Subject: Foldable camera quadcopter for next year's range

Hello,

We sell toys and small gadgets through supermarkets and online. Our customers want a first camera drone that they can carry in a jacket and fly at home or, on a calm dry day, in the garden. Please design a foldable camera quadcopter. We plan on 200,000 a year.

Folded, it has to go into our standard pouch, 150 x 100 x 60 mm inside. Ready to fly, it may take up 300 x 300 mm. The mass should be 95 g, battery included, because the box will say "under 100 g". One charge should give 9 minutes (0.15 h) of flight. It runs at 3.7 V and is rated 20 W at full throttle, like the rest of the range.

The camera must look anywhere from level to straight down, and stay where it is put. Pictures go to a phone over Wi-Fi and to a microSD card, which the user can reach without tools. The handset exists already and works at 2.4 GHz. Users must be able to swap the battery without tools and charge it from a 5 V micro-USB lead.

Beginners crash. A propeller that touches a chair leg should not break, and the aircraft should survive a fall of 1 m onto a hard floor. It is sold as a toy, so EN 71-1 and EN 62115 apply.

The factory cost should stay below 12 euros, without handset, lead and box.

The maker is an ordinary toy factory with its own toolroom, plastics and rubber moulding, die casting, stamping, printing, sewing and assembly lines. Around it are suppliers of motors, cells, circuit boards, springs, turned and headed parts, sintered parts, foam and packaging.

Kind regards

---

**What the pouch and the battery leave me**

Four things pull against each other: a 100 mm wide pouch, 95 g, 9 minutes and 12 euros. I start with the rotors. At about 100 g each one carries 0.25 N in hover. The ideal power is T^1.5/√(2ρA): 0.84 W for a 108 mm propeller and 1.5 W for a 60 mm one. The larger propeller wins, although it needs long arms. With the rotors 162 mm apart in front and 164 mm behind, the aircraft measures 272 x 253 mm over the blade tips.

Such a propeller needs about 3 mN m at 8,700 rpm. A cheap 7 x 20 mm brushed coreless motor gives about 0.9 mN m, so it needs a reduction. A brushless motor could drive the propeller directly, but each would need a three-phase controller. The cost aim decides for brushed motors, one transistor each, and moulded gears.

**Four long arms beside one short body**

The arms are 71 and 73 mm from hinge to rotor, and the hinges are only 72 mm apart along the body, so the folded arms must pass each other. Side by side, the front arm would move out by about 8 mm on each side and the folded width would grow from 90 to about 106 mm. That misses the pouch. I put them one above the other: the front beams lie from z = 30 to 41.4 mm, the rear ones from 5.3 to 17.9 mm. The front arms swing 109° rearwards, the rear ones 114° forwards, and the rear pair folds first. The front arms' covers carry legs down to the ground. The rear pods stand on their own screw ears, which leaves the nose 2° up.

This stack settles where the motors go. Upright, a motor is 25 mm long over its shaft, and under the rear blades there are less than 24 mm to the ground. The blades can't go higher, because the folded rear hubs pass only 1.9 mm under the shoulders. So the motors lie in the arms and drive crown wheels.

**From motor to blade**

A 9-tooth pinion drives a 36-tooth crown wheel, module 0.3, so the ratio is 4. The motor's 0.9 mN m becomes 3.6 mN m before losses, and I expect 3.2 at the rotor. The tooth force is 0.9 mN m / 1.35 mm = 0.7 N, which moulded plastic carries. The pinion is PA6 and the wheel acetal. The 420 steel shaft is headed from wire, knurled for its two plastic hubs, hardened, and ground to 1.47 mm on its journal. It runs in two bought sintered bronze bushes. Eight ball bearings would cost more for a load this small.

Two saddles in the arm and two cradles on its cover clamp the motor. The hub is pressed down onto a slotted 0.12 mm film, which is then pulled out. That sets the end play whatever the tolerances, because the hub's bore leaves 0.5 mm free above the shaft.

The blades are polypropylene and swing freely on 3.2 mm pins. Spin pulls them straight, a chair leg knocks them aside, and for the pouch they lie back along the arms. One screw per hub releases both.

**Hinges that need no button**

The fold axes are upright, so thrust has no moment about them. In steady flight it is mainly the rotor's torque that tries to fold an arm, 5 mN m at most, at the current limit. A moulded leaf spring with a round nose in a notch holds 30 to 50 mN m, which is 0.4 to 0.7 N at the pod. The leaf stays slightly bent in its notch and ABS creeps, so the hold has to be tested on aged arms too. A separate lock would add parts for nothing.

The arm's eye must lie on a post between two mouldings. With eyes at two heights this gives three body shells: the rear arms sit between belly and lower shell, the front arms between lower and top shell. The four hinge screws also hold the shells together, and four more complete the joint.

A knock of 15 N on a front hub bends the neck beside its lead slot by 15 x 67 = 1,005 N mm. The section there has a modulus of about 37 mm³, so the stress is 27 MPa, against roughly 40 for ABS. That is why the neck has 2 mm walls while the beam has 0.9.

At 200,000 a year all housings are injection moulded. ABS takes thin walls, a good surface and tapping screws. I keep walls near 0.9 mm for mass, give them 0.6 to 1° of draft, and open the channels downward so that the arms need few undercuts. All 36 screws are 1.4 mm tapping screws in four lengths.

**Camera and battery**

A servo for the tilt would add cost and mass, so the user sets the camera by hand. The head turns on two trunnions between cheeks, about its centre of mass. A foam washer holds it, and shoulders stop it at level and at 90° down. On the way it stays 3 mm off the ground. Its corners sweep up to 10.9 mm from the axis, and with shorter cheeks it would land first in a fall. So the cheeks reach 11 mm forward and down from the axis.

A 600 mAh pouch cell gives 12 A at 20 C, and its protection board passes 10 A. Hover takes 4 x 0.76 A for the motors and about 0.38 A for the electronics, 3.4 A in all. With 85 % of the charge used, 0.51 Ah / 3.4 A = 9 minutes. Full throttle takes 5.4 A, or 20 W. The cell lies in a screwed polypropylene case with its fuse and charger, and slides out between the rear hinges. One pinch on shelf and latch frees and pulls it.

**Boards and leads**

The flight board lies under the top shell, the bought video module in the belly with its card slot at the side. Each motor switch has a 20 milliohm shunt, by which the controller holds its motor to 2 A and cuts all four if one stays blocked. The motors come with plugs fitted, so every passage must pass a plug: a 3.4 x 1.6 mm slot beside each hinge post, and a duct over the battery bay for the rear leads. All four headers have plus on pin 1.

**Order of assembly**

Arms are built first, with bushes, motor, shaft, hub and cover. Video module and camera go onto the belly, then the rear arms, the lower shell, the front arms, the flight board, the grille and the top shell. Propellers and pack come last. A cover comes off with three screws to reach a motor.

**Check against the brief**

The model that follows doesn't have the larger cell, faster motors, yielding hinges and stops, or propeller guards yet; all four hold up its release.

- Pouch: met without the guards and the larger cell, about 130 x 90 x 53 mm. The pack is full, so it must grow rearwards, where the pouch leaves 20 mm.
- Open size: met without the guards, 272 x 253 mm.
- Mass: missed. Body 28, boards 7, pack 21, camera 3, arms 4 x 9 and rotors 4 x 1.7 make about 102 g without loose leads and the changes below. The walls are already thin, so the next grams must come from the cell, and so from flight time. Taking 7 g off the 15 g cell would leave about 5 minutes, so I ask: may the aircraft weigh more, and the box give its true mass?
- 9 minutes: missed with this cell, which has no reserve. I estimate 34 g of thrust per rotor at 3.5 V, against about 28 g needed from each front one; an aircraft of 126 g would need all 34. Leads and the changes below raise the mass and the hover current, so the cell must grow and the motors be wound faster, still held to 20 W; both have to be worked out and the time tested.
- 3.7 V and 20 W: met by calculation, as 5.4 A x 3.7 V = 20 W at normal full throttle, but with no margin. The current is an estimate and must be measured with the faster motors. With all motors at their current limit it is 8.4 A, or 31 W.
- Camera range: met, 0 to 90°. Its holding torque is to be tested.
- Battery swap: met as to tools, since a finger frees the latch with about 3 N. The pull of the blade contacts is to be tested.
- Micro-USB charging: to be tested. The socket stands on the pack's board, with its mouth 0.2 mm behind the side of the case, so that it can't catch in the bay.
- Card without tools: to be tested. The card stands only about 0.8 mm out of the side; if a fingernail can't draw it, the belly needs a recess round the slot.
- Wi-Fi and handset link: to be tested.
- Propeller touching a chair leg: to be tested.
- Fall of 1 m: missed on one corner. The fall brings 1.0 J. I estimate that a front pod yields from 16 N, and a spring limited to 16 N would need 125 mm of travel. The hinges must let a pod give way upward below 16 N until the body lands and takes the rest, then spring back; their travel has to be worked out and drop-tested, and they will add grams. The cheeks then land before the camera; what they and their screws must bear has to be worked out with the hinges.
- EN 71-1 and EN 62115: missed. The bare blade tips reach 49 m/s and can hurt an eye: each propeller needs a guard. Each arm's tip has a notch for one, but its shape, mass and fastening have to be worked out so that it fits into 300 x 300 mm and the pouch; then both standards are to be tested.
- 12 euros: not costed, so neither met nor missed; the parts, tools and labour have to be priced with all four changes before release. Brushed motors, moulded gears, plain bushes, hand tilt and sprung detents serve it.

Weak spots remain. The rear arms' stops should bear 10 N at the pod but yield from about 13. A 1 m fall that drives an arm against its stop exceeds that, as 1.0 J at 13 N takes about 150 mm of spring travel. The stops must therefore give way and spring back as well, and be designed together with the hinges. The centre of mass lies about 5.5 mm ahead of the rotors' centre, so the front pair carries about 54 % of the weight. The shunts give only 40 mV at 2 A, which the controller reads directly; its reading error, and with it the true current limit, has yet to be worked out. The motor plugs are alike, and a lead can reach the wrong side; the trial hover has to show a swapped pair.

design.py (build123d, millimetres) builds the pieces and their assembly, and ends with product, the parts list, where each made piece names the folder of its shop programs. Its other words: bodies: what moves as one, the first standing still; joins: how the copies of a body hold; joints: a tree, each at 0 in the pose drawn; stops: copies that meet at the end of a range; couples: gears, screws, belts and cables; followers: pushed along until they touch; cables: drawn only; order: each copy with the way it comes from, and how far; show: about six seconds of the product at work; limbs: a latch, tab or flap that bends as part of its piece; yearly: how many are made in a year; spec: the ratings, loads, sizes and flows of such a product; drives: what moves each axis; tools: tool points with their payload; balances: it walks, flies, swims or balances. Part 1 of 3:

FILE: design.py
"""Folding camera quadcopter. The nose points to -y, the aircraft's left side is +x."""
import functools
import math
from types import SimpleNamespace

from build123d import *


# ---- Mouldings and screws
WALL = 0.9
DRAFT = 1.0
FINE_DRAFT = 0.6  # ribs, bosses and bores
LEAD_IN = 0.3
SCREW_D, SCREW_HEAD, SCREW_HEAD_HEIGHT = 1.4, 2.7, 1.16  # pan-head tapping screw 1.4
PILOT, PILOT_DEPTH, CLEARANCE, COUNTERBORE = 1.1, 4.6, 1.6, 2.8
BOSS, CUP = 3.2, 4.6  # a boss takes the thread, a cup the head
SEAT = 1.2  # plastic under a screw's head

# ---- Arms, measured along the arm from the hinge. Each ramp_foot is (front side, rear side).
FRONT = SimpleNamespace(hinge=(19.5, -37.2), angle=-30, fold=109, length=71, bottom=30, top=41.4, half=6.45,
                        neck_bottom=33.5, neck_top=40.4, neck_half=5.5, ramp_foot=(15.8, 18.3), ramp_run=1.9,
                        keel=(16, 19.7), pod_top=41.5, split=32.3, ear_offset=6.6)
REAR = SimpleNamespace(hinge=(19.5, 35.2), angle=31, fold=-114, length=73, bottom=5.3, top=17.9, half=4.85,
                       neck_bottom=8.6, neck_top=15.5, neck_half=4.85, ramp_foot=(20, 14.5), ramp_run=2.2,
                       keel=(20, 27), pod_top=19.4, split=9.2, ear_offset=5.3)
EYE_RADIUS, EYE_BORE, EYE_PLAY = 5.5, 5.05, 0.1  # the eye rests on its thrust ring; ribs and the shell's rim lie this play above it
POST, THRUST_RING, THRUST_RIB, SPIGOT = 4.8, 8.2, 4.9, 0.9  # the other shell's boss enters the post by the spigot's length
NECK_FLARE = 3.5  # the neck has its own width from here on
NECK_WALL, NECK_ROOF = 2, 1.5  # the neck bears 15 N at the hub, and yields from about 25 N
WIRE_SLOT, WIRE_SLOT_AT = (3.4, 1.6), 4  # passes a motor's plug, and keeps its leads inside the shell's rim
STOP_GAP = 0.03
LEAF_LENGTH, LEAF_ROOT, LEAF_TIP, LEAF_GAP, LEAF_FILLET = 16, 2, 1.3, 0.2, 0.8  # detent spring, strained 0.9 % while the arm swings
LEAF_BOX = (4, 10.3)  # the hollow block that holds a leaf's root: its length, and x of its inner wall
NOSE_POINT, NOSE_FLANK = 4.35, 50  # radius to which the flanks of the seated nose run
NOSE_RADIUS, NOSE_RELIEF, NOSE_PRELOAD = 0.5, 1, 0.35  # the leaf is drawn free; in its notch it is bent by the preload
NOTCH_FLANK, NOTCH_KNEE, NOTCH_MOUTH = 35, 4.9, 20  # from the knee's radius on the flanks flatten, so that dry ABS can't lock; the arm lets go at 30 to 50 mN m
VENT, VENT_FIRST, VENT_PITCH, VENT_SPREAD = 2.4, 12.2, 4.95, 0.42  # the spread is a share of the arm's width
EAR_BACK, EAR, EAR_DROP, EAR_BOSS, EAR_BOSS_HEIGHT = 9.1, 4.8, 0.5, 3, 5.4  # the ears have a full wall round the screw heads
COVER_SCREW_BACK, COVER_PLAY, COVER_SHEET = 36, 0.15, 1.05

# ---- Pods; heights count from the pod's rim
POD_RADIUS, CAP_RADIUS, CAP_STEP, CAP_RISE, WELL_RADIUS = 9, 7.7, 0.7, 1.4, 3.1
PROW = [(2, 8.6), (8.4, 6.6), (11.7, 2.8)]
PROW_TOP, GUARD_NOTCH, GUARD_NOTCH_AT = -6.2, (3.8, 1.7), 9.7  # the notch is for a propeller guard; its width and depth
PROW_CORE = (7.7, 26, 4)  # radius, angle and diameter of two hollows under the prow
LUG, LUG_CIRCLE, LUG_ANGLE, LUG_TOP = 3, 9.1, 33, -1.5
BEAD, BEAD_ANGLE, BEAD_TOP = 1.8, 134, -0.5
LEG_AT, LEG_SECTION, LEG_TAPER = 4.3, (13, 9.2), 4
LEG_RIB, LEG_RIB_HEIGHT, LEG_RIB_PLAY = 1.1, 4.3, (0.2, 0.4)  # its play to the motor and to the crown wheel

# ---- Rotor drive
MOTOR_D, MOTOR_LENGTH, MOTOR_SHAFT, MOTOR_SHAFT_OUT, MOTOR_NOSE = 7, 20, 1, 5, 2.5  # coreless motor 7 x 20
MOTOR_BACK, MOTOR_AXIS = 9.4, -6.2  # its front face from the rotor, its axis from the pod's rim
SADDLES, SADDLE_JAW, RIB = (14.7, 26.5), 0.6, 1  # the jaws reach this far past the motor's axis
MOTOR_GRIP, CRADLE, CRADLE_SQUEEZE = 0.06, 1.2, 0.04  # the saddles are this much narrower than the can, and the cover's cradles clamp it into them
MODULE, PINION_TEETH, WHEEL_TEETH, PRESSURE_ANGLE, PINION_SHIFT, BACKLASH = 0.3, 9, 36, 20, 0.15, 0.14
RATIO = WHEEL_TEETH / PINION_TEETH
PITCH_RADIUS = MODULE * PINION_TEETH / 2
PINION_LENGTH, PINION_COLLAR, PINION_FROM_MOTOR = 3, 0.7, 1.7
PINION_BORE, PINION_FLUTES, PINION_FLUTE = 0.94, 3, (0.6, 0.24)  # ribs between the flutes are crushed on the smooth shaft; diameter and offset of a flute
CROWN, CROWN_ADDENDUM, CROWN_DEDENDUM = (5.5, 6.1), 0.18, 0.5  # the teeth lie outside the pitch circle, where they meet only the pinion's involute
WHEEL_RADIUS, WHEEL_DISC, WHEEL_HUB, WHEEL_BORE, WHEEL_WINDOW, WHEEL_WINDOWS = 6.2, 0.8, 3.4, 1.5, 2.6, 5
WHEEL_BOTTOM = MOTOR_AXIS - PITCH_RADIUS - CROWN_DEDENDUM - WHEEL_DISC
BUSH_BORE, BUSH_D, BUSH_LENGTH = 1.5, 3, 2  # sintered bronze bush 1.5 x 3 x 2; wheel and hub shut each one in against its shoulder
BUSH_SEATS, BUSH_GRIP = (-6.1, -BUSH_LENGTH), 0.015  # a light press, which leaves 10 MPa in the tower
TOWER, TOWER_BOTTOM = 4.8, -6
END_PLAY = (0.02, 0.1)  # over the wheel and under the hub, with thrust lifting the rotor; the wheel stops on the shaft's head
SHAFT_HEAD, SHAFT_HEAD_HEIGHT, SHAFT_LENGTH = 2.2, 0.5, 13.4
WHEEL_SEAT, JOURNAL, HUB_SEAT, JOURNAL_ENDS = 1.54, 1.47, 1.32, (2.5, 8.7)  # the knurl of the hub's seat passes through the bushes
SHAFT_KNURLS = [(0.8, 2.3), (9.4, 13)]  # in the crown wheel and in the hub

# ---- Propellers; heights count from the pod's rim
HUB_LENGTH, HUB_WIDTH, HUB_PLATE, HUB_UNDERSIDE, HUB_TOP = 19.8, 7.2, 1.3, 6.2, 11
HUB_STEM, HUB_BOSS, PIN_FOOT = 3.4, 4, (3.4, 0.8)  # a round foot stands under each pin
HUB_BORE, HUB_JOINT = 1.31, 8.4  # the cap's screw draws its cup down on the boss at this height
HUB_RESERVE = 0.5  # free bore over the shaft's tip: the hub is pressed down onto a slotted film as thick as the end play, which is then pulled out
HUB_BORE_END = WHEEL_BOTTOM + SHAFT_LENGTH + HUB_RESERVE
PIN_OFFSET, PIN, PIN_PLAY, PEG, PEG_LENGTH = 6.3, 3.2, 0.25, 1.1, 1.4
BLADE_EYE, BLADE_NOSE, BLADE_NOSE_AT = 6.6, 4.6, 5
# Sections of a blade: station from the pin, leading edge, trailing edge, thickness
BLADE_CUFF = [(3.8, 3.3, -3.3, 1.3), (6.4, 4.7, -4.9, 1.3), (9, 5.6, -6.4, 1.25), (11.5, 5.7, -7.3, 1.2), (14, 5.5, -7.25, 1.15)]
BLADE_SPAN = [BLADE_CUFF[-1], (25, 4.75, -5.95, 1), (36, 4, -4.65, 0.9), (46.4, 3.3, -3.4, 0.8)]
BLADE_TIP = [BLADE_SPAN[-1], (47.1, 3, -3.1, 0.75), (47.6, 2.3, -2.4, 0.65)]
BLADE_ROOT, BLADE_ENTRY, TRAILING_EDGE = BLADE_CUFF[0][0], 0.25, 0.3  # the nose takes this share of the chord
BLADE_HEIGHT, BLADE_DROOP, BLADE_PITCH_ROOT, BLADE_WASHOUT = 7.7, 0.015, 18, 0.0025  # height and pitch at the pin; they fall with the station and with its square
BLADE_CAMBER, BLADE_SWING = 0.016, (-95, 100)  # a blade swings until it meets the hub

# ---- Body
DECK, DECK_WALL, SEAM, SEAM_NOSE, SEAM_STEP, BELLY_BOTTOM = 28.3, 1, 15.6, 18.3, (-40, -39.3), 6.6
SIDE, BODY_FRONT, TAIL = 16.3, -47, 47.8
NOSE, NOSE_CORNER, CHEEKBONE, SHOULDER_TIP = -76, (16.4, -72.6), (24.9, -62.2), (27.7, -25)
NOSE_ROUND = 7
BROW, SHOULDER_RIM, RIM_STEP = 43.2, 40.5, (-18, -16.5)
BROW_BEVEL = (44.5, 35)
ABOVE_ALL = 52
# Rows of the top shell: y, crown height, then (x, z) of the valley, the ridge and the edge
SHOULDER_ROWS = [(-77, 45.6, (14.5, 44.8), (18.8, 44.5), (23.7, 43.8)),
                 (-68.3, 46.3, (15.6, 45.5), (19.4, 45.3), (24.4, 43.9)),
                 (-59.7, 46.9, (16.2, 45.9), (19.6, 48.0), (25.05, 44.3)),
                 (-51, 47.4, (15.4, 46.5), (19.3, 49.5), (25.7, 44.6)),
                 (-42.3, 47.7, (14.6, 46.8), (18.8, 49.9), (26.35, 44.5)),
                 (-33.7, 47.8, (13.8, 47), (18.4, 49.6), (27, 43.8)),
                 (-25, 47.7, (13, 47), (18, 48.7), (27.65, 42.7))]
WAIST_ROWS = [(-18.5, 47.5, (9.5, 47), (13.4, 46.4), (16.2, 43.4)),
              (-6, 46.9, (9.5, 46.4), (13.4, 45.8), (16.2, 43.1)),
              (6.5, 46.1, (9.3, 45.6), (13.2, 45), (16.1, 42.6)),
              (19, 44.7, (9, 44.2), (12.8, 43.6), (15.7, 41.5)),
              (31.5, 42, (8.6, 41.6), (12.3, 41.1), (15.1, 39.6)),
              (44, 37.8, (8.2, 37.5), (11.8, 37.1), (14.6, 35.9)),
              (50, 35.3, (8, 35), (11.6, 34.6), (14.4, 33.4))]
CREASE_BLENDS = (0.8, 1.3, 0.7)  # valley, ridge, edge
TAIL_PROFILE = [(TAIL + 0.4, DECK - 3), (46.9, 34), (30, 51)]
KEY_Y, KEY, KEY_SLOT, KEY_NECK, KEY_ROOT = -16.2, 9, 0.7, 4.2, -9.6  # the slot is wide enough for a blade of steel
KEY_STEM, KEY_STEM_Y, KEY_PLAY = 2.2, -18.2, 0.2
STRIP_Y, STRIP_LENGTH, STRIP_WIDTH, STRIP_CORNER, STRIP_FLANGE, STRIP_DEPTH = 6.5, 24, 4.5, 1.3, 1.1, 2.15
HIP = [(SIDE, 16.8), (27.1, 23.3), (24.9, 38.8), (15.4, TAIL)]  # the housings of the rear hinges
HIP_ROOF, HIP_FALL = (16.6, 16.8, 28.1), (0.3, 0.065)  # a point of their roofs, and the fall along x and y
HIP_INNER = [(16.5, 10), (16, 19), (15.5, 31.5), (15.3, TAIL + 1)]
TRAY_UNDERSIDE = [(-78, 36.8), (-71.5, 36.8), (-63, 34.7), (-51, 32.3), (-20, 32.3)]
TRAY_BACK = [(27.1, -32), (SIDE - 1, -26)]
CHIN, CHIN_BOTTOM, CHIN_FACE, CHIN_RIBS = [(9.3, -70.6), (16.5, -57.5)], 29.5, ((-70.3, 36.2), (-67.6, 29.5)), 6
GRILLE_SILL, GRILLE_FACE, GRILLE_DEPTH, GRILLE_END = 38.3, 0.15, 2.05, 15.7
GRILLE_OUTLINE = [(GRILLE_END, GRILLE_SILL - 0.08), (18.2, 34.9), (20, 34.6), (24, 35.4), (24, BROW)]
CELL_PITCH, CELL_HEIGHT, CELL_RIB, CELL_DEPTH, CELL_POINT = 2.9, 0.8, 0.4, 0.55, 0.35  # the cells are blind
MESH_FIELD = [(15.1, 38.75), (17.9, 42.65)]
BEZEL = [(16.9, 38.4), (19.6, 42.4), (22.4, 42.2), (22.9, 37), (18.8, 35.8)]
BEZEL_SEAM = [(15.9, 38.6), (16.3, 38.6), (19.05, 42.65), (18.65, 42.65)]  # a groove between mesh and bezel
LAMP, LAMP_D, LAMP_FLANGE, LAMP_SLEEVE = (19.8, -62.6, 39.2), 3, 3.8, 5.8  # 3 mm LED, placed by the back of its flange
CARD_SLOT = (-25, 9.5, 15, 1.8)  # y, z, length, height; takes a microSD card
STOP_BRACE = [(15.8, -45.7), (15.8, -46.8), (25.3, -48.2), (25.3, -47.1)]  # backs the stop of an open front arm
STOP_BUTTRESS = [(24.2, 38), (26.7, 43.6), (24.7, 47), (18.6, 43.3)]  # stops an open rear arm 10 mm from its post
STOP_LAND, STOP_FALL = 0.3, 6  # from a land at the hip's back wall, the buttress's top falls at 45 degrees
STOP_TIE = [(22.8, 35.4), (26.35, 43.6), (25.5, 45), (19.6, 43), (16.4, 46.3), (15.4, 45.2), (16.6, 37.3)]  # a thicker floor ties the buttress to the post
STOP_TIE_PLAY = 0.15  # under the arm
FRONT_SCREW, TAIL_SCREW, TAIL_CUP_TOP = (7.5, -42), (7, 36), 30.8
DECK_WINDOWS = [(5, -45, -30), (8, -39, -28), (14, -8.5, 15.5), (11.3, -12.5, 0), (11, 10, 22), (8, 10, 33), (4, 24, 44), (11, 39.2, 45)]  # half width, from y, to y
SIDE_WINDOW = (6, 11.3, -26.3, -14.5)  # each side of the battery's contact block
WIRE_DUCT = (20.3, 4, 15.7)  # from each hip over the bay's corner: y, length, outer x; it passes a motor's plug
BAY_WALL_FRONT, FUNNEL, FUNNEL_BOTTOM, STOP_RIB_X = 16.6, (-16, -9), 23.4, 11.4
RAIL_X, RAILS, RAIL_RAMP, THUMB_RECESS = 8.8, [(-11.5, -4.5), (16, 25), (39, 45.5)], (3.5, 1.3), (7.6, 45.3)
BELLY_VENTS = [(2, -40, 10), (6, -25.8, 16), (4, -9, 14), (7, 6.2, 14), (4, 21.8, 15), (2, 36.6, 12)]  # rows: count, y, length
CHIN_VENTS = [(4, -55.6, 15)]  # let the air in
BODY_VENT_PITCH, BODY_VENT_WIDTH = 4.3, 3.3

# ---- Camera
TILT_AXIS, TILT = (0, -64.5, 14), 90  # through the head's centre of mass; tilted, the head stays 3 mm off the ground
HEAD_WIDTH, HEAD_HEIGHT, HEAD_CORNER, HEAD_FRONT, HEAD_DRUM = 21, 16.4, 3.3, -7.1, 4  # the round back has its centre behind the axis
HEAD_WALL, FACE_RECESS, LENS_D, GLASS_D, GLASS_SEAT = 1, 0.5, 7.8, 5.2, 1.4
MODULE_SQUARE, MODULE_DEPTH, MODULE_BOARD = 8.5, 4, 9.4
HEAD_SCREWS, HEAD_JOINT = [(7.2, -4), (-7.2, 4)], 2.5
TRUNNION, TRUNNION_END, STOP_TAB, STOP_TAB_REACH, COLLAR = 4, 13, 1.8, 4, 7.6
CABLE_SLOT, CABLE_NOTCH = (3.2, 1, 4), (1.6, 16)  # width, front y and top z in the head, which the camera's plug passes; width and bottom z in the belly
WASHER, WASHER_THICKNESS = 11, 1.2  # self-adhesive microcellular polyurethane, 0.08 MPa at a third of squeeze: 6 N and about 25 mN m of friction
CHEEK_X, CHEEK_WIDTH, CHEEK_SCREW_Z, CHEEK_SCREW_SEAT = 13.8, 5.3, 19.8, -51.5
CHEEK_PROFILE = [(BODY_FRONT, 6.9), (-76.2, 2.4), (-70.9, 22.6), (-50.3, 22.9), (BODY_FRONT, SEAM_NOSE)]  # the chin lands before the camera at any tilt
CHEEK_ROUNDS = (2, 6)  # chin and brow
CHEEK_POCKET = (3.2, 11.2, 17.4, -70.8)  # width, from z, to z, front y
CHEEK_HOLLOWS = [(-59.2, -48.1, 10.2), (-73, -60.2, 8.8)]  # from y, to y, roof; under the pocket and under the tilt's stop
TONGUE_WIDTH, TONGUE_BOTTOM, TONGUE_SCREW_Y, TONGUE_SEAT = 3, 8.8, -44.4, 1  # a screw from below pins each cheek's tongue in its lug
LUG_DEPTH, LUG_HEIGHT = 4.6, 21.8  # the belly's lugs for the cheek screws
LUG_NOTCH = (11.7, 15.4)  # in the lower shell's front wall, under a detent leaf; a tab of the lug closes it

# ---- Battery pack
PACK_HALF, PACK_FRONT, PACK_BACK, PACK_BOTTOM, PACK_SPLIT, PACK_TOP = 13.9, -21.5, TAIL, 15.8, 22.4, 27.1
PACK_WALL, PACK_PLAY, PACK_STEP, PACK_BEVEL = 0.75, 0.25, 0.5, 2.1  # the bevels of the lid key the pack at the mouth of its bay
PACK_SCREWS = [(0, -2.3), (0, 45.2)]
POUCH, POUCH_BACK = (25, 42, 7.5), 42.4  # lithium polymer cell 752540
PAD, PAD_CORNER, PAD_Y = (10, 26, 1.5), 1, 23  # one foam pad under the cell and one over it, squeezed by a quarter; they give way if it swells
SHELF, SHELF_THICKNESS = (8, 54), 1.3  # half width and end; a finger on it and the thumb under the latch free the pack and pull it
LATCH_ROOT, LATCH_TIP, LATCH_WIDTH, LATCH_BOTTOM = 29, SHELF[1], 10, 11.9  # a tongue under the closed floor, which is its stop; 3 N free it
LATCH_THICKNESS, LATCH_GAP, LATCH_BARB, LATCH_PLAY = (2.1, 1.7), (1.6, 2.2), 0.85, 0.15  # at the root and at the tip
LATCH_RIB_X, LATCH_RIB_FRONT, LATCH_RIB_HEIGHT = 6.4, 20, 1.6
PACK_BOARD, PACK_BOARD_AT = (25.4, 15, 0.8), (0, -12.9, 18)
BOARD_STOP_X, BOARD_STOP_PLAY = 6.5, 0.15  # two ribs behind the board take the push of the blades, and the front wall their pull
SOCKET, BLADE_PITCH, BLADE_LENGTH, CONTACT_Z = (9, 6.5, 3.4), 4, 4.5, 20.5
TAIL_PIN, TAIL_HOLE, PEG_HOLE = (0.5, 1), 1.3, 1.1  # solder tails of both blade connectors
SOCKET_TAILS, SOCKET_PEGS = 5.2, (3.4, 2.6)  # behind the socket's face
USB_Y, USB_WIDTH = -10.3, 8.6  # opening for the micro-USB B socket
USB, USB_SETBACK = (7.5, 5, 2.7), 0.2  # the socket; its mouth stays behind the pack's side
BLOCK, BLOCK_FACE = (8, 3.6, 4), PACK_FRONT - 0.1  # the block hangs from the flight board; the pack stops on the shell, short of it
BLOCK_TAIL_Y = BLOCK_FACE - BLOCK[1] / 2

# ---- Electronics
BOARD, BOARD_AT, BOARD_CORNER = (26, 62, 0.8), (0, -3, 31.5), 1
BOARD_TOP = BOARD_AT[2] + BOARD[2]
BOARD_SCREWS = [(10.4, -31.2), (-10.4, 25.2)]
BOARD_PINS = [(-x, y) for x, y in BOARD_SCREWS]
SWITCH_Y, SWITCH_HEIGHT, SWITCH_BODY, SWITCH_TRAVEL = -17.2, 13, 3.5, 0.25  # tactile switch 6 x 6 x 13
SWITCH_PINS, SWITCH_PIN_LENGTH, SWITCH_HOLE = [(x, y) for x in (3.25, -3.25) for y in (2.25, -2.25)], 3.5, 1.1
MOTOR_HEADER, MOTOR_PLUG, MOTOR_PLUG_PITCH = (4.3, 4.2, 1.4), 2.8, 1.2  # JST ACH, pressed in from above; its plug's width
SIGNAL_PLUG, SIGNAL_PITCH = (3.2, 3, 5), 1.25  # Molex PicoBlade
MOTOR_PLUG_X, MOTOR_PLUG_YS, LAMP_PLUG, VIDEO_PLUG = 9.6, (-25.6, WIRE_DUCT[0]), (6.1, -31), (0, -30.8)
CELL_PADS, AERIAL_PAD = (2.3, -7.5), (0, 25.8)
VIDEO, VIDEO_AT, VIDEO_SCREWS = (29, 26, 0.8), (0, -26, 10.6), [(11, -36.3), (-11, -15.7)]


# ---- Features that many pieces share

def both_sides(points):
    """A closed outline from its half on the +x side."""
    return [*points, *[(-x, y) for x, y in reversed(points) if x]]


def pair(x, y):
    return [(x, y), (-x, y)]


def inset(points, distance):
    """An open chain of points, moved to its left."""
    normals = [(Vector(b) - Vector(a)).normalized().rotate(Axis.Z, 90) for a, b in zip(points, points[1:])]
    sides = zip([normals[0], *normals], [*normals, normals[-1]])
    return [tuple(Vector(p) + (m + n) * (distance / (1 + m.dot(n))))[:2] for p, (m, n) in zip(points, sides)]


def outline(points, rounds=None):
    """A polygon; rounds maps a corner's number to its radius."""
    area = sum(a[0] * b[1] - b[0] * a[1] for a, b in zip(points, [*points[1:], points[0]]))
    with BuildSketch() as sketch:
        Polygon(*(points if area > 0 else points[::-1]), align=None)
        for corner, radius in (rounds or {}).items():
            fillet(sketch.vertices().sort_by_distance((*points[corner], 0))[0], radius)
    return sketch.sketch


def rectangle(x0, x1, y0, y1, radius=0):
    corners = [(x0, y0), (x1, y0), (x1, y1), (x0, y1)]
    return outline(corners, dict.fromkeys(range(4), radius) if radius else None)


def circles(spots, diameter):
    with BuildSketch() as sketch:
        with Locations(*spots):
            Circle(diameter / 2)
    return sketch.sketch


def slots(spots, length, width, rotation=0):
    with BuildSketch() as sketch:
        with Locations(*spots):
            SlotOverall(length, width, rotation)
    return sketch.sketch


ACROSS = Plane.YZ  # sketched in (y, z), extruded along x
ALONG = Plane.XZ  # sketched in (x, z), extruded along -y


def prism(sketch, start, end, draft=0, mode=Mode.ADD, plane=Plane.XY):
    """Extrudes a sketch from one level of a plane to another; with draft it narrows on the way."""
    faces = [plane.offset(start) * face for face in sketch.faces()]
    faces = faces if end > start else [-face for face in faces]
    return extrude(faces, amount=abs(end - start), taper=draft, mode=mode)


def turned(points, at=(0, 0, 0), mode=Mode.ADD):
    """Revolves an (r, z) profile about an upright axis."""
    return revolve(Pos(*at) * Plane.XZ.location * outline(points), Axis(at, (0, 0, 1)), mode=mode)


def screw_boss(spots, face, root, depth=PILOT_DEPTH):
    """Bosses that grow from their face to their root, each with a pilot hole and its lead-in."""
    way = math.copysign(1, root - face)
    prism(circles(spots, BOSS + 2 * abs(root - face) * slope(FINE_DRAFT)), root, face, FINE_DRAFT)
    pilot_holes(spots, face, way * depth)


def pilot_holes(spots, face, depth):
    mouth = math.copysign(LEAD_IN, depth)
    for spot in spots:
        turned([(0, 0), (PILOT / 2 + LEAD_IN / 2, 0), (PILOT / 2, mouth), (PILOT / 2, depth), (0, depth)], (*spot, face), Mode.SUBTRACT)


def screw_seats(spots, mouth, face, seat=SEAT):
    """Counterbores from the mouth on, which leave a seat before the face."""
    bottom = face - math.copysign(seat, face - mouth)
    widening = 2 * abs(bottom - mouth) * slope(FINE_DRAFT)
    prism(circles(spots, COUNTERBORE + widening), mouth, bottom, FINE_DRAFT, Mode.SUBTRACT)
    prism(circles(spots, CLEARANCE), mouth, face, mode=Mode.SUBTRACT)


def slope(degrees):
    return math.tan(math.radians(degrees))


def polar(radius, degrees):
    return radius * math.cos(math.radians(degrees)), radius * math.sin(math.radians(degrees))


def mirrored(part, plane):
    with BuildPart() as other:
        add(part)
        mirror(about=plane, mode=Mode.REPLACE)
    return other.part


# ---- Arms and their covers

def arm_place(arm, side=1, swing=0):
    heading = arm.angle + swing
    return Location((side * arm.hinge[0], arm.hinge[1], 0), (0, 0, heading if side > 0 else 180 - heading))


def arm_plan(arm, wall=0):
    """Eye, neck and beam seen from above; with a wall, the channel inside them."""
    neck, beam = arm.neck_half - wall * NECK_WALL / WALL, arm.half - wall
    start = [(EYE_BORE / 2 + wall, neck)] if wall else [(0, EYE_RADIUS), (NECK_FLARE, neck)]
    flanks = []
    for way, foot in zip((-1, 1), arm.ramp_foot):
        flare = [(foot + 3 * wall, neck), (foot + 4 * wall + arm.ramp_run, beam)] if beam > neck else []
        flanks.append([(u, way * v) for u, v in [*start, *flare, (arm.length - TOWER, beam)]])
    with BuildSketch() as plan:
        with BuildLine():
            Polyline(*flanks[0], *reversed(flanks[1]))
            if wall:
                Line(flanks[1][0], flanks[0][0])
            else:
                ThreePointArc(flanks[1][0], (-EYE_RADIUS, 0), flanks[0][0])
        make_face()
    return plan.sketch


def arm_beam(arm, wall=0):
    """The beam, stepping down to its neck over a slanted ramp."""
    front, back = Vector(arm.ramp_foot[0], -arm.neck_half), Vector(arm.ramp_foot[1], arm.neck_half)
    along = (back - front).normalized()
    ramp = Plane(front, x_dir=along.rotate(Axis.Z, -90), z_dir=-along)
    rise, run = 2 * (arm.top - arm.neck_top), 2 * arm.ramp_run
    with BuildPart() as beam:
        prism(arm_plan(arm, wall), arm.bottom, arm.top - wall, DRAFT)
        low, shift = arm.neck_top - wall * NECK_ROOF / WALL, wall
        prism(outline([(-40, low), (shift, low), (shift + run, low + rise), (-40, low + rise)]), -30, 30, mode=Mode.SUBTRACT, plane=ramp)
    return beam.part


def arm_keel(arm, reach=30):
    """What lies under the arm, seen from the side."""
    ear = arm.length - EAR_BACK
    line = [(-reach, arm.neck_bottom), (arm.keel[0], arm.neck_bottom), (arm.keel[1], arm.bottom), (ear - 1, arm.bottom), (ear - 1, arm.split), (arm.length + reach, arm.split)]
    return outline([*line, (arm.length + reach, -reach), (-reach, -reach)])


def ear_spots(arm):
    return [(arm.length - EAR_BACK, way * arm.ear_offset) for way in (1, -1)]


def cover_screw_spot(arm):
    return [(arm.length - COVER_SCREW_BACK, 0)]


def prow_plan(arm):
    return outline([(arm.length + u, way * v) for way in (-1, 1) for u, v in PROW[::-way]], {1: 2.5, 2: 1.5, 3: 1.5, 4: 2.5})


def arm_room(arm):
    """The channel and the gear chamber, open below."""
    inner, low = POD_RADIUS - WALL, arm.split - arm.pod_top
    with BuildPart() as room:
        add(arm_beam(arm, WALL))
        turned([(0, low - 1), (inner + slope(DRAFT), low - 1), (inner + (low + WALL) * slope(DRAFT), -WALL), (CAP_RADIUS - WALL, -WALL), (CAP_RADIUS - 1.2 * WALL, CAP_STEP - WALL),
                (WELL_RADIUS + 1.2 * WALL, CAP_RISE - 1.15 * WALL), (WELL_RADIUS + WALL, -1.1 * WALL), (0, -1.1 * WALL)], (arm.length, 0, arm.pod_top))
    return room.part


def saddle(arm, back, low, bore):
    """A rib that hangs across the channel, cut out for the motor."""
    axis, u, half = arm.pod_top + MOTOR_AXIS, arm.length - back, arm.half - WALL / 2
    with BuildPart(mode=Mode.PRIVATE) as rib:
        prism(rectangle(u - RIB / 2, u + RIB / 2, -half, half), arm.top - WALL / 2, axis + low, FINE_DRAFT)
        prism(slots([(0, axis - bore / 2)], 2 * bore, bore, 90), u - RIB, u + RIB, mode=Mode.SUBTRACT, plane=ACROSS)
    return rib.part


def wire_way(arm):
    """The slot in the neck, with a groove down the end of the channel."""
    (width, length), grow = WIRE_SLOT, (arm.neck_top - arm.neck_bottom) * slope(FINE_DRAFT)
    half, end = width / 2 + grow, length / 2 + grow
    with BuildPart() as way:
        prism(rectangle(WIRE_SLOT_AT - end, WIRE_SLOT_AT + end, -half, half), arm.neck_bottom, arm.neck_top, FINE_DRAFT)
    return way.part


def tip_setback(flank):
    """How far the round tip of a nose stays back from the point of two flanks that touch it."""
    return NOSE_RADIUS * (1 / math.cos(math.radians(flank)) - 1)


NOSE_SEAT = NOSE_POINT + tip_setback(NOSE_FLANK)


def notch_plan():
    """A vee that centres the nose, with a flatter mouth."""
    bottom, rim = NOSE_SEAT - tip_setback(NOTCH_FLANK), EYE_RADIUS + LEAD_IN
    knee = (NOTCH_KNEE - bottom) / slope(NOTCH_FLANK)
    mouth = knee + (rim - NOTCH_KNEE) / slope(NOTCH_MOUTH)
    return outline([(bottom, 0), (NOTCH_KNEE, -knee), (rim, -mouth), (rim, mouth), (NOTCH_KNEE, knee)], {0: NOSE_RADIUS / 2})


def arm_piece(arm):
    pod, rim, low = (arm.length, 0), arm.pod_top, arm.split - arm.pod_top
    around = lambda radius, angle: [(arm.length + u, way * v) for u, v in [polar(radius, angle)] for way in (1, -1)]
    with BuildPart() as piece:
        add(arm_beam(arm))
        neck = POD_RADIUS + low * slope(DRAFT)
        turned([(0, low), (POD_RADIUS, low), (neck, -LEAD_IN), (neck - LEAD_IN, 0), (CAP_RADIUS, 0), (CAP_RADIUS - 0.2, CAP_STEP), (WELL_RADIUS + 0.6, CAP_RISE),
                (WELL_RADIUS, CAP_RISE), (WELL_RADIUS - 0.1, -0.1), (0, -0.1)], (*pod, rim))
        prism(prow_plan(arm), arm.split, rim + PROW_TOP, DRAFT)
        for spot in around(LUG_CIRCLE, LUG_ANGLE):
            turned([(0, PROW_TOP - 1), (LUG / 2, PROW_TOP - 1), (LUG / 2 - 0.1, LUG_TOP - 0.5), (LUG / 2 - 0.6, LUG_TOP), (0, LUG_TOP)], (*spot, rim))
        prism(circles(around(POD_RADIUS - 0.1, BEAD_ANGLE), BEAD), arm.split, rim + BEAD_TOP, DRAFT)
        prism(circles(ear_spots(arm), EAR_BOSS), arm.split, arm.split + EAR_BOSS_HEIGHT, DRAFT)
        with BuildPart(mode=Mode.SUBTRACT):
            add(arm_room(arm))
            prism(circles(ear_spots(arm), EAR_BOSS + 0.3), rim + 1, arm.split, FINE_DRAFT, Mode.SUBTRACT)
        prism(circles(around(*PROW_CORE[:2]), PROW_CORE[2]), arm.split, rim + PROW_TOP - 1.1, DRAFT, Mode.SUBTRACT)
        prism(arm_keel(arm), -20, 20, mode=Mode.SUBTRACT, plane=ALONG)
        prism(circles(ear_spots(arm), EAR + 0.3), arm.bottom - 1, arm.split, DRAFT, Mode.SUBTRACT)
        pilot_holes(ear_spots(arm), arm.split, PILOT_DEPTH)
        notch, (width, depth) = arm.length + GUARD_NOTCH_AT, GUARD_NOTCH
        prism(rectangle(notch, notch + 4, -width / 2, width / 2), rim + PROW_TOP, rim + PROW_TOP - depth, DRAFT, Mode.SUBTRACT)
        # Bearing tower with a seat for a bush at each end
        prism(circles([pod], TOWER + 0.1), rim - WALL / 2, rim + TOWER_BOTTOM, FINE_DRAFT)
        seat, lower, upper = (BUSH_D - BUSH_GRIP) / 2, BUSH_SEATS[0] + BUSH_LENGTH, BUSH_SEATS[1]
        turned([(0, TOWER_BOTTOM), (seat + 0.2, TOWER_BOTTOM), (seat, TOWER_BOTTOM + LEAD_IN), (seat, lower), (1, lower), (1, upper), (seat, upper),
                (seat, -0.1 - LEAD_IN), (seat + 0.2, -0.1), (0, -0.1)], (*pod, rim), Mode.SUBTRACT)
        # Motor seat: two saddles between two end stops
        for back in SADDLES:
            add(saddle(arm, back, -SADDLE_JAW, MOTOR_D - MOTOR_GRIP))
        for back in (MOTOR_BACK - RIB / 2, MOTOR_BACK + MOTOR_LENGTH + RIB / 2 + 0.2):
            add(saddle(arm, back, 1.6, 4.2))
        screw_boss(cover_screw_spot(arm), arm.bottom + SEAT + SCREW_HEAD_HEIGHT, arm.top - WALL / 2)
        vents = [(arm.length - VENT_FIRST - k * VENT_PITCH, way * VENT_SPREAD * arm.half) for k in range(3) for way in (1, -1)]
        prism(circles(vents, VENT), arm.top + 1, arm.top - WALL - 0.01, mode=Mode.SUBTRACT)
        # Eye with a notch for the open and one for the folded arm
        bore = EYE_BORE / 2
        turned([(0, arm.neck_bottom), (bore + LEAD_IN, arm.neck_bottom), (bore, arm.neck_bottom + LEAD_IN), (bore - 0.06, arm.neck_top), (0, arm.neck_top)], mode=Mode.SUBTRACT)
        add(wire_way(arm), mode=Mode.SUBTRACT)
        for heading in (arm.angle, arm.angle + arm.fold):
            prism(Rot(0, 0, 180 - heading) * notch_plan(), arm.neck_bottom, arm.neck_top, FINE_DRAFT, Mode.SUBTRACT)
    return piece.part


@functools.cache
def make_front_left_arm():
    return arm_piece(FRONT)


def make_front_right_arm():
    return mirrored(make_front_left_arm(), Plane.XZ)


@functools.cache
def make_rear_left_arm():
    return arm_piece(REAR)


def make_rear_right_arm():
    return mirrored(make_rear_left_arm(), Plane.XZ)


def cradles(arm, half):
    """Two ribs that clamp the motor into the arm's saddles, on a spine between the screws.."""
    axis, floor = arm.pod_top + MOTOR_AXIS + CRADLE_SQUEEZE, arm.bottom + COVER_SHEET / 2
    with BuildPart() as ribs:
        for back in SADDLES:
            prism(rectangle(arm.length - back - CRADLE / 2, arm.length - back + CRADLE / 2, -half, half), floor, axis - 0.36 * MOTOR_D, FINE_DRAFT)
        prism(circles([(0, axis)], MOTOR_D), 0, arm.length, mode=Mode.SUBTRACT, plane=ACROSS)
        prism(rectangle(arm.length - COVER_SCREW_BACK + CUP / 2 - 0.5, arm.length - MOTOR_BACK + RIB / 2, -CRADLE / 2, CRADLE / 2), floor, min(axis - MOTOR_D / 2 - 0.2, floor + 2.4), FINE_DRAFT)
    return ribs.part


def leg_ribs(arm, riser):
    """Two ribs that carry a knock on the leg round the crown wheel to the screws.."""
    start, end = arm.length - COVER_SCREW_BACK, arm.length + LEG_AT
    floor, top = arm.bottom + COVER_SHEET, arm.split + LEG_RIB_HEIGHT
    side = [(start, floor - 0.5), (riser + RIB / 2, floor - 0.5), (riser + RIB / 2, arm.split - 0.5), (end, arm.split - 0.5), (end, arm.split + 1), (arm.length, top), (riser, top),
            (arm.length - SADDLES[0] + RIB, arm.pod_top + MOTOR_AXIS - SADDLE_JAW - 0.1), (start, floor)]
    with BuildSketch() as plan:
        for grow, mode in ((LEG_RIB, Mode.ADD), (0, Mode.SUBTRACT)):
            half = MOTOR_D / 2 + LEG_RIB_PLAY[0] + grow
            add(circles([(arm.length, 0)], 2 * (WHEEL_RADIUS + LEG_RIB_PLAY[1] + grow)), mode=mode)
            add(rectangle(start - 1 - grow, arm.length, -half, half), mode=mode)
    with BuildPart() as ribs:
        prism(plan.sketch, arm.bottom, top + 1, FINE_DRAFT)
        prism(outline(side), -20, 20, mode=Mode.INTERSECT, plane=ALONG)
    return ribs.part


def cover_piece(arm, leg):
    """Closes the channel and the pod from below, and clamps the motor."""
    half, under = arm.half - WALL - COVER_PLAY, arm.split - COVER_SHEET
    riser, cup_top = arm.length - MOTOR_BACK + 0.1, arm.bottom + SEAT + SCREW_HEAD_HEIGHT
    start = arm.length - COVER_SCREW_BACK - CUP
    with BuildPart() as cover:
        prism(rectangle(start, riser + RIB, -half, half), arm.bottom, arm.bottom + COVER_SHEET)
        with BuildSketch(Plane.XY.offset(under)):
            with Locations((arm.length, 0)):
                Circle(POD_RADIUS)
            add(prow_plan(arm))
            add(rectangle(riser, arm.length - TOWER, -arm.ear_offset, arm.ear_offset))
        extrude(amount=COVER_SHEET)
        prism(rectangle(riser, riser + RIB, -arm.ear_offset, arm.ear_offset), arm.bottom, under + WALL / 2)
        prism(circles(ear_spots(arm), EAR), arm.split, arm.bottom - EAR_DROP, FINE_DRAFT)
        screw_seats(ear_spots(arm), arm.bottom - EAR_DROP, arm.split)
        prism(circles(cover_screw_spot(arm), CUP), arm.bottom, cup_top, DRAFT)
        screw_seats(cover_screw_spot(arm), arm.bottom, cup_top)
        add(cradles(arm, MOTOR_D / 2 + LEG_RIB_PLAY[0] + LEG_RIB / 2 if leg else half - 0.2))
        for back, length in ((sum(SADDLES) / 2, 9.6), (SADDLES[0] - 2.7, 3.4), (SADDLES[1] + 3.8, 5.4)):  # vents
            prism(slots([(arm.length - back, way * 1.6) for way in (1, -1)], length, 1.6), arm.bottom, arm.bottom + COVER_SHEET, mode=Mode.SUBTRACT)
        if leg:
            spot, (width, length) = [(arm.length + LEG_AT, 0)], LEG_SECTION
            prism(slots(spot, width, length, 90), under + WALL / 2, 0, LEG_TAPER)
            fillet(cover.edges().group_by(Axis.Z)[0], 0.7)
            prism(slots(spot, width - 2 * WALL, length - 2 * WALL, 90), arm.split, 1.2 * WALL, LEG_TAPER, Mode.SUBTRACT)
            add(leg_ribs(arm, riser))
    return cover.part


def make_leg_cover():
    return cover_piece(FRONT, leg=True)


def make_rear_cover():
    return cover_piece(REAR, leg=False)


# ---- Rotor drive and propeller

def tooth_half_angle(radius):
    """Half the angle that a pinion tooth spans at a radius, in degrees."""
    base = PITCH_RADIUS * math.cos(math.radians(PRESSURE_ANGLE))
    involute = lambda r: math.tan(a := math.acos(base / max(r, base))) - a
    return 90 / PINION_TEETH + math.degrees(2 * PINION_SHIFT * slope(PRESSURE_ANGLE) / PINION_TEETH + involute(PITCH_RADIUS) - involute(radius))


def make_pinion():
    root, tip = PITCH_RADIUS + (PINION_SHIFT - 1.25) * MODULE, PITCH_RADIUS + (PINION_SHIFT + 1) * MODULE
    base = PITCH_RADIUS * math.cos(math.radians(PRESSURE_ANGLE))
    step = 360 / PINION_TEETH
    with BuildPart() as pinion:
        with BuildSketch():
            with BuildLine():
                for k in range(PINION_TEETH):
                    flanks = [[polar(r, k * step + way * tooth_half_angle(r)) for r in (root, base, (base + tip) / 2, tip)] for way in (-1, 1)]
                    for flank in flanks:
                        Line(*flank[:2])
                        ThreePointArc(*flank[1:])
                    Line(flanks[0][-1], flanks[1][-1])
                    Line(flanks[1][0], polar(root, (k + 1) * step - tooth_half_angle(root)))
            make_face()
        extrude(amount=PINION_LENGTH)
        prism(circles([(0, 0)], 2 * tip + 0.1), 0, PINION_COLLAR)  # takes the gate, away from the teeth
        with BuildSketch():
            Circle(PINION_BORE / 2)
            with PolarLocations(PINION_FLUTE[1], PINION_FLUTES):
                Circle(PINION_FLUTE[0] / 2)
        extrude(amount=PINION_LENGTH, mode=Mode.SUBTRACT)
        turned([(0, 0), (PINION_BORE / 2 + 0.14, 0), (PINION_BORE / 2 - 0.02, LEAD_IN), (0, LEAD_IN)], mode=Mode.SUBTRACT)
    return pinion.part


def crown_tooth_section(radius):
    """The rack tooth that rolls on the pinion at this radius of the wheel."""
    rolling = radius / RATIO
    flank = math.tan(math.acos(PITCH_RADIUS * math.cos(math.radians(PRESSURE_ANGLE)) / rolling))
    half = rolling * math.radians(180 / PINION_TEETH - tooth_half_angle(rolling)) - BACKLASH / 2
    level = WHEEL_DISC + CROWN_DEDENDUM + PITCH_RADIUS - rolling
    side = [(half + (level - z) * flank, z) for z in (WHEEL_DISC, WHEEL_DISC + CROWN_DEDENDUM + CROWN_ADDENDUM)]
    return ACROSS.offset(radius) * outline(both_sides(side))


def make_crown_wheel():
    top, bore = BUSH_SEATS[0] - END_PLAY[0] - WHEEL_BOTTOM, WHEEL_BORE / 2
    with BuildPart() as wheel:
        turned([(SHAFT_HEAD / 2 + 0.1, 0), (WHEEL_RADIUS, 0), (WHEEL_RADIUS, WHEEL_DISC), (WHEEL_HUB / 2 + 0.2, WHEEL_DISC), (WHEEL_HUB / 2, WHEEL_DISC + 0.3), (WHEEL_HUB / 2 - 0.05, top),
                (bore, top), (bore, SHAFT_HEAD_HEIGHT + LEAD_IN), (bore + 0.2, SHAFT_HEAD_HEIGHT), (SHAFT_HEAD / 2 + 0.1, SHAFT_HEAD_HEIGHT)])
        with PolarLocations((WHEEL_HUB / 2 + CROWN[0]) / 2, WHEEL_WINDOWS):
            Hole(WHEEL_WINDOW / 2)
        tooth = loft([crown_tooth_section(radius) for radius in CROWN], ruled=True, mode=Mode.PRIVATE)
        with PolarLocations(0, WHEEL_TEETH, 180 / WHEEL_TEETH):
            add(tooth)
    return wheel.part


def shaft_profile(journal=JOURNAL):
    """Head, the wheel's seat, journal and the hub's seat."""
    (start, end), head = JOURNAL_ENDS, SHAFT_HEAD / 2
    step = [(WHEEL_SEAT / 2, start), (journal / 2, start)] if journal < WHEEL_SEAT else []
    return [(0, 0), (head - 0.15, 0), (head, 0.15), (head, SHAFT_HEAD_HEIGHT), (WHEEL_SEAT / 2, SHAFT_HEAD_HEIGHT), *step, (journal / 2, end), (HUB_SEAT / 2, end + 0.2),
            (HUB_SEAT / 2, SHAFT_LENGTH - LEAD_IN), (HUB_SEAT / 2 - 0.15, SHAFT_LENGTH), (0, SHAFT_LENGTH)]


def make_rotor_shaft():
    with BuildPart() as shaft:
        turned(shaft_profile())
    return shaft.part


PINS = pair(PIN_OFFSET, 0)
EYE_BOTTOM, EYE_TOP = HUB_UNDERSIDE + HUB_PLATE + 0.1, HUB_TOP - HUB_PLATE - 0.1


def make_hub():
    plate_top, pin_top, bore, end = HUB_UNDERSIDE + HUB_PLATE, HUB_TOP - HUB_PLATE, HUB_BORE / 2, END_PLAY[1]
    with BuildPart() as hub:
        prism(slots([(0, 0)], HUB_LENGTH - 0.4, HUB_WIDTH - 0.2), plate_top, HUB_UNDERSIDE, DRAFT)
        prism(circles([(0, 0)], HUB_STEM + 0.1), HUB_UNDERSIDE, end, FINE_DRAFT)
        prism(circles([(0, 0)], HUB_BOSS), plate_top, HUB_JOINT, DRAFT)
        prism(circles(PINS, PIN), plate_top, pin_top, FINE_DRAFT)
        prism(circles(PINS, PIN_FOOT[0]), HUB_UNDERSIDE, HUB_UNDERSIDE - PIN_FOOT[1], 15)
        prism(circles(PINS, PEG + 0.1), pin_top, HUB_UNDERSIDE + 0.3, mode=Mode.SUBTRACT)
        pilot_holes([(0, 0)], HUB_JOINT, HUB_BORE_END - HUB_JOINT)
        turned([(0, end), (bore + 0.2, end), (bore, end + LEAD_IN), (bore, HUB_BORE_END), (0, HUB_BORE_END)], mode=Mode.SUBTRACT)
    return hub.part


def make_hub_cap():
    """Lies on the hub's pins. Two pegs key it, so that no torque reaches the screw in its middle hole. Pegs and screw."""
    under, centre = HUB_TOP - HUB_PLATE, [(0, 0)]
    with BuildPart() as cap:
        prism(slots(centre, HUB_LENGTH, HUB_WIDTH), under, HUB_TOP, DRAFT)
        fillet(cap.edges().group_by(Axis.Z)[-1], 0.4)
        prism(circles(PINS, PEG), under, under - PEG_LENGTH, 4)
        prism(circles(centre, CUP), under, HUB_JOINT, DRAFT)
        prism(circles(centre, COUNTERBORE + 0.05), HUB_TOP, HUB_JOINT + SEAT, DRAFT, Mode.SUBTRACT)
        prism(circles(centre, CLEARANCE), HUB_JOINT, HUB_TOP, mode=Mode.SUBTRACT)
    return cap.part


def mean_line(station, y):
    """Height of the middle of a blade, which is twisted and cambered."""
    return BLADE_HEIGHT - BLADE_DROOP * station + y * slope(BLADE_PITCH_ROOT - BLADE_WASHOUT * station ** 2) - BLADE_CAMBER * y * y

def aerofoil(station, leading, trailing, thickness):
    """A thin section on the mean line: an elliptic nose, and a tail that tapers to an edge which can just be moulded."""
    shares = [1, 0.95, 0.87, 0.75, 0.55, 0.35, 0.2, 0.1, 0.04, 0.01]
    half = lambda s: (TRAILING_EDGE * s + (thickness - 0.4 * TRAILING_EDGE) * math.sqrt(1 - max(1 - s / BLADE_ENTRY, 0) ** 2) * (1 - s ** 6)) / 2
    point = lambda s, way: (y := leading + (trailing - leading) * s, mean_line(station, y) + way * half(s))
    points = [*[point(s, 1) for s in shares], point(0, 0), *[point(s, -1) for s in reversed(shares)]]
    with BuildSketch(ACROSS.offset(station)) as section:
        with BuildLine():
            add(Edge.make_spline([Vector(p) for p in points], parameters=[*[-s ** 0.5 for s in shares], 0, *[s ** 0.5 for s in reversed(shares)]]))
            Line(points[-1], points[0])
        make_face()
    return section.sketch


def under_wing():
    """All that lies under the middle of a blade."""
    sections, half = [], 10
    for station in range(1, 52, 10):
        back, middle, front = [(y, mean_line(station, y)) for y in (-half, 0, half)]
        with BuildSketch(ACROSS.offset(station)) as section:
            with BuildLine():
                Bezier(back, (0, 2 * middle[1] - (back[1] + front[1]) / 2), front)
                Polyline(front, (half, -5), (-half, -5), back)
            make_face()
        sections.append(section.sketch)
    return loft(sections, mode=Mode.PRIVATE)


@functools.cache
def make_anticlockwise_blade():
    with BuildSketch() as eye:
        with BuildLine():
            near, far = (BLADE_EYE / 2, BLADE_NOSE / 2)
            lean = 90 - math.degrees(math.asin((near - far) / BLADE_NOSE_AT))
            (a, b), (c, d) = polar(near, lean), polar(far, lean)
            ThreePointArc((a, b), (-near, 0), (a, -b))
            Line((a, -b), (BLADE_NOSE_AT + c, -d))
            ThreePointArc((BLADE_NOSE_AT + c, -d), (BLADE_NOSE_AT + far, 0), (BLADE_NOSE_AT + c, d))
            Line((BLADE_NOSE_AT + c, d), (a, b))
        make_face()
    with BuildPart() as blade:
        for rows in (BLADE_CUFF, BLADE_SPAN, BLADE_TIP):
            loft([aerofoil(*row) for row in rows])
        with BuildPart():
            prism(eye.sketch, HUB_UNDERSIDE - 1, EYE_TOP)
            prism(rectangle(-BLADE_EYE, BLADE_ROOT, -BLADE_EYE, BLADE_EYE), 0, EYE_BOTTOM, mode=Mode.SUBTRACT)
            with BuildPart(mode=Mode.SUBTRACT):
                add(under_wing())
                prism(rectangle(-BLADE_EYE, BLADE_ROOT, -20, 20), -10, HUB_TOP + 5, mode=Mode.SUBTRACT)
        prism(circles([(0, 0)], PIN + PIN_PLAY), 0, HUB_TOP, mode=Mode.SUBTRACT)
    return blade.part


def make_clockwise_blade():
    return mirrored(make_anticlockwise_blade(), Plane.XZ)


# ---- Top shell

def nose_plan(distance=0, back=None):
    """The shoulders seen from above, drawn in by a distance."""
    chain = inset([(0, NOSE), NOSE_CORNER, CHEEKBONE, *(back or [SHOULDER_TIP])], distance)[1:]
    with BuildSketch() as plan:
        with BuildLine():
            ThreePointArc((-chain[0][0], chain[0][1]), (0, NOSE + distance), chain[0])
            Polyline(*both_sides(chain))
        make_face()
        fillet(plan.vertices().sort_by(Axis.Y)[:2], NOSE_ROUND - distance)
    return plan.sketch


def shell_section(row, wall, shift=0):
    """A section of the top shell: crown, valleys, ridges and edges, each blended."""
    y, crown, valley, ridge, edge = row
    peak, low = (crown - 0.4 * valley[1]) / 0.6, DECK - 2 - 2 * wall
    chain = both_sides([(edge[0] + (edge[1] - low) * slope(DRAFT), low), edge, ridge, valley, (0, peak)])
    corners = [Vector(p) for p in inset(chain, wall)]
    blends = [*CREASE_BLENDS[::-1], 0.8 * valley[0], *CREASE_BLENDS]
    with BuildSketch(ALONG.offset(-y - shift)) as section:
        with BuildLine():
            at = corners[0]
            for before, corner, after, blend in zip(corners, corners[1:], corners[2:], blends):
                start, end = (corner + (other - corner).normalized() * min(blend, (0.8 if blend > 2 else 0.18 if abs(other.X) < 0.1 else 0.4) * (other - corner).length) for other in (before, after))
                Line(at, start)
                Bezier(start, corner, end)
                at = end
            Polyline(at, corners[-1], corners[0])
        make_face()
    return section.sketch


def rim_profile():
    """What lies under the top shell's rim, seen from the side."""
    line = [(NOSE - 20, BROW), (CHEEKBONE[1] - 0.4, BROW), (CHEEKBONE[1], SHOULDER_RIM), (RIM_STEP[0], SHOULDER_RIM), (RIM_STEP[1], DECK), (TAIL + 20, DECK)]
    return outline([*line, (TAIL + 20, 0), (NOSE - 20, 0)])


@functools.cache
def top_body(wall=0):
    """The top shell as a solid; with a wall, the room inside it."""
    shift = -1.15 * wall
    shoulders = [shell_section(row, 1.07 * wall, shift * k / (len(SHOULDER_ROWS) - 1)) for k, row in enumerate(SHOULDER_ROWS)]
    waist = [shell_section(row, wall * (1.12 if row[0] > TAIL / 2 else 1.06), shift * (k == 0)) for k, row in enumerate(WAIST_ROWS)]
    flare = Vector(CHEEKBONE) + (Vector(CHEEKBONE) - Vector(NOSE_CORNER))
    with BuildPart() as body:
        loft(shoulders)
        loft([shoulders[-1], waist[0]], ruled=True)
        loft(waist)
        with BuildPart(mode=Mode.INTERSECT):  # the nose, bevelled along its brow
            plan, bevel = nose_plan(wall, [(flare.X, flare.Y + 0.01), (flare.X, TAIL + 10)]), BROW_BEVEL[0] - 0.6 * wall
            prism(plan, 0, bevel)
            prism(plan, bevel, ABOVE_ALL - 1, BROW_BEVEL[1])
        prism(outline([*inset(TAIL_PROFILE, 1.2 * wall), (NOSE - 5, ABOVE_ALL), (NOSE - 5, 15), (TAIL, 15)], {1: 5 - wall}), -40, 40, mode=Mode.INTERSECT, plane=ACROSS)
    return body.part


def hinge_joint(arm):
    """Where the boss stands in the post."""
    return arm.neck_top - SPIGOT


def hinge_boss(arm, root):
    """Enters the post and takes the hinge screw. Two ribs, out of the leads' way, hold the back of the eye down.."""
    spots, face, way = pair(*arm.hinge), arm.neck_top + EYE_PLAY, -math.copysign(1, arm.fold)
    half = RIB / 2 + (root - face) * slope(FINE_DRAFT)
    for x, y in spots:
        prism(rectangle(x, x - math.copysign(THRUST_RIB, x), y - half, y + half), root, face, FINE_DRAFT)
        prism(rectangle(x - half, x + half, y, y + way * THRUST_RIB), root, face, FINE_DRAFT)
    screw_boss(spots, hinge_joint(arm), root, PILOT_DEPTH + 1)


def strip_plan(grow=0):
    half, end = STRIP_WIDTH / 2 + grow, STRIP_LENGTH / 2 + grow
    return rectangle(-half, half, STRIP_Y - end, STRIP_Y + end, STRIP_CORNER + grow)


@functools.cache
def make_top_shell():
    with BuildPart() as shell:
        add(top_body())
        add(top_body(WALL), mode=Mode.SUBTRACT)
        prism(rim_profile(), -40, 40, mode=Mode.SUBTRACT, plane=ACROSS)
        with BuildPart():  # bosses and the key's stem
            hinge_boss(FRONT, ABOVE_ALL)
            screw_boss(pair(*TAIL_SCREW), TAIL_CUP_TOP, ABOVE_ALL)
            prism(circles([(0, KEY_STEM_Y)], KEY_STEM + 0.15), ABOVE_ALL, BOARD_TOP + SWITCH_HEIGHT + KEY_PLAY, FINE_DRAFT)
            add(top_body(WALL / 2), mode=Mode.INTERSECT)
        # The power key is cut free but for its neck
        with BuildSketch(Plane.XY.offset(BROW + 2)):
            for grow, mode in ((0, Mode.ADD), (KEY_SLOT, Mode.SUBTRACT)):
                add(circles([(0, KEY_Y)], KEY - 2 * grow), mode=mode)
                add(rectangle(-KEY_NECK / 2 - KEY_SLOT / 2 + grow, KEY_NECK / 2 + KEY_SLOT / 2 - grow, KEY_Y, KEY_ROOT + grow), mode=mode)
        extrude(amount=6, mode=Mode.SUBTRACT)
        prism(strip_plan(), ABOVE_ALL, 40, mode=Mode.SUBTRACT)
    return shell.part


def crown_band(top, bottom):
    """A band under the crown line of the waist, seen from the side."""
    rows = WAIST_ROWS[1:4]
    (y0, z0), (y1, z1), (y2, z2) = [row[:2] for row in rows]
    height = lambda y: z1 + (z2 - z0) / (y2 - y0) * (y - y1) + (z0 + z2 - 2 * z1) / 2 * ((y - y1) / (y2 - y1)) ** 2
    upper, lower = ([(y, height(y) - drop) for y in (y0 - 20, y1, y2 + 20)] for drop in (top, bottom))
    with BuildSketch() as band:
        with BuildLine():
            ThreePointArc(*upper)
            Line(upper[2], lower[2])
            ThreePointArc(*reversed(lower))
            Line(lower[0], upper[0])
        make_face()
    return band.sketch


def make_light_strip():
    with BuildPart() as strip:
        for grow, top, bottom in ((-0.03, 0, WALL + 0.6), (STRIP_FLANGE, WALL + 0.18, STRIP_DEPTH)):
            with BuildPart():
                prism(strip_plan(grow), 40, 50)
                prism(crown_band(top, bottom), -10, 10, mode=Mode.INTERSECT, plane=ACROSS)
        with BuildPart(mode=Mode.SUBTRACT):  # hollow underneath
            prism(strip_plan(-1.1), 40, 50)
            prism(crown_band(1.1, 5), -10, 10, mode=Mode.INTERSECT, plane=ACROSS)
    return strip.part


# ---- Nose grille

def mesh_cells():
    row_pitch, middle = CELL_HEIGHT + CELL_RIB, (MESH_FIELD[0][1] + MESH_FIELD[1][1]) / 2
    long = (CELL_PITCH - CELL_RIB + CELL_POINT) / 2
    cell = outline(both_sides([(long - CELL_POINT, -CELL_HEIGHT / 2), (long, 0), (long - CELL_POINT, CELL_HEIGHT / 2)]))
    with BuildSketch() as cells:
        with Locations(*[(i * CELL_PITCH, middle + (j + (i + 1) % 2 / 2) * row_pitch) for i in range(-6, 7) for j in range(-2, 3)]):
            add(cell)
        add(outline(both_sides(MESH_FIELD)), mode=Mode.INTERSECT)
    return Sketch([face for face in cells.faces() if face.area > 0.3])


def make_grille():
    front, back, sill = -NOSE + 2, -CHEEKBONE[1] + 0.5, TRAY_UNDERSIDE[0][1] + WALL
    lamps = pair(LAMP[0], LAMP[2])
    with BuildPart() as grille:
        prism(nose_plan(GRILLE_FACE), 30, BROW)
        prism(outline(both_sides(GRILLE_OUTLINE)), back, front, FINE_DRAFT, Mode.INTERSECT, ALONG)
        with BuildPart():  # its back stands behind the lips of both shells
            prism(nose_plan(WALL + 0.1), sill, BROW + 0.8)
            prism(outline(both_sides([(GRILLE_END - 2, sill), (GRILLE_END - 2, BROW - 1), (8, BROW - 1), (8, BROW + 0.8)])), back, front, mode=Mode.INTERSECT, plane=ALONG)
        prism(nose_plan(GRILLE_DEPTH), 30, 50, mode=Mode.SUBTRACT)
        with BuildPart():
            prism(circles(lamps, LAMP_SLEEVE), front, -LAMP[1] + 1, DRAFT, plane=ALONG)
            prism(nose_plan(WALL + 0.4), 30, 50, mode=Mode.INTERSECT)
        with BuildPart(mode=Mode.SUBTRACT):
            prism(mesh_cells(), back, front, plane=ALONG)
            prism(nose_plan(GRILLE_FACE + CELL_DEPTH), 30, 50, mode=Mode.SUBTRACT)
        with BuildPart(mode=Mode.SUBTRACT):
            for side in (1, -1):
                prism(outline([(side * x, z) for x, z in BEZEL], dict.fromkeys(range(5), 0.5)), front, back, FINE_DRAFT, plane=ALONG)
                prism(outline([(side * x, z) for x, z in BEZEL_SEAM]), front, back, plane=ALONG)
            prism(nose_plan(GRILLE_FACE + 0.6), 30, 50, mode=Mode.SUBTRACT)
        prism(circles(lamps, LAMP_D + 0.2), back, back + 8, FINE_DRAFT, Mode.SUBTRACT, ALONG)
        prism(circles(lamps, LAMP_FLANGE + 0.2), back - 2, -LAMP[1] + 1, FINE_DRAFT, Mode.SUBTRACT, ALONG)
    return grille.part


# ---- Lower shell and belly

def hinge_post(arm, floor):
    """A hollow post for each eye, on a thrust ring, with a socket for the other shell's boss.."""
    top, ring, socket = arm.neck_top, arm.neck_bottom, BOSS / 2 + 0.03
    for spot in pair(*arm.hinge):
        turned([(0, floor + WALL / 2), (THRUST_RING / 2, floor + WALL / 2), (THRUST_RING / 2, ring), (POST / 2 + 0.03, ring), (POST / 2 - 0.04, top - LEAD_IN), (POST / 2 - LEAD_IN, top),
                (socket + 0.15, top), (socket, top - LEAD_IN), (socket, hinge_joint(arm)), (0, hinge_joint(arm))], (*spot, 0))
    screw_seats(pair(*arm.hinge), floor, hinge_joint(arm))


def leaf_place(arm):
    """x of the leaf's face toward the eye, x of its nose, and y of its root."""
    return arm.hinge[0] - EYE_RADIUS - LEAF_GAP, arm.hinge[0] - NOSE_SEAT + NOSE_PRELOAD, arm.hinge[1] - LEAF_LENGTH


def leaf_plan(arm, side):
    """A tapered leaf with a round nose, and fillets at its root."""
    (face, _, root), y = leaf_place(arm), arm.hinge[1]
    point = arm.hinge[0] - NOSE_POINT + NOSE_PRELOAD
    spread, back, foot = (point - face) / slope(NOSE_FLANK + 3), face - LEAF_ROOT, LEAF_FILLET + 0.1
    corners = [(back - foot, root - 0.5), (face + foot, root - 0.5), (face + foot, root), (face, root), (face, y - spread), (point + 0.05, y), (face, y + spread),
               (face - LEAF_TIP, y + spread), (back, root), (back - foot, root)]
    return outline([(side * x, v) for x, v in corners], {3: LEAF_FILLET, 5: NOSE_RADIUS, 8: LEAF_FILLET})
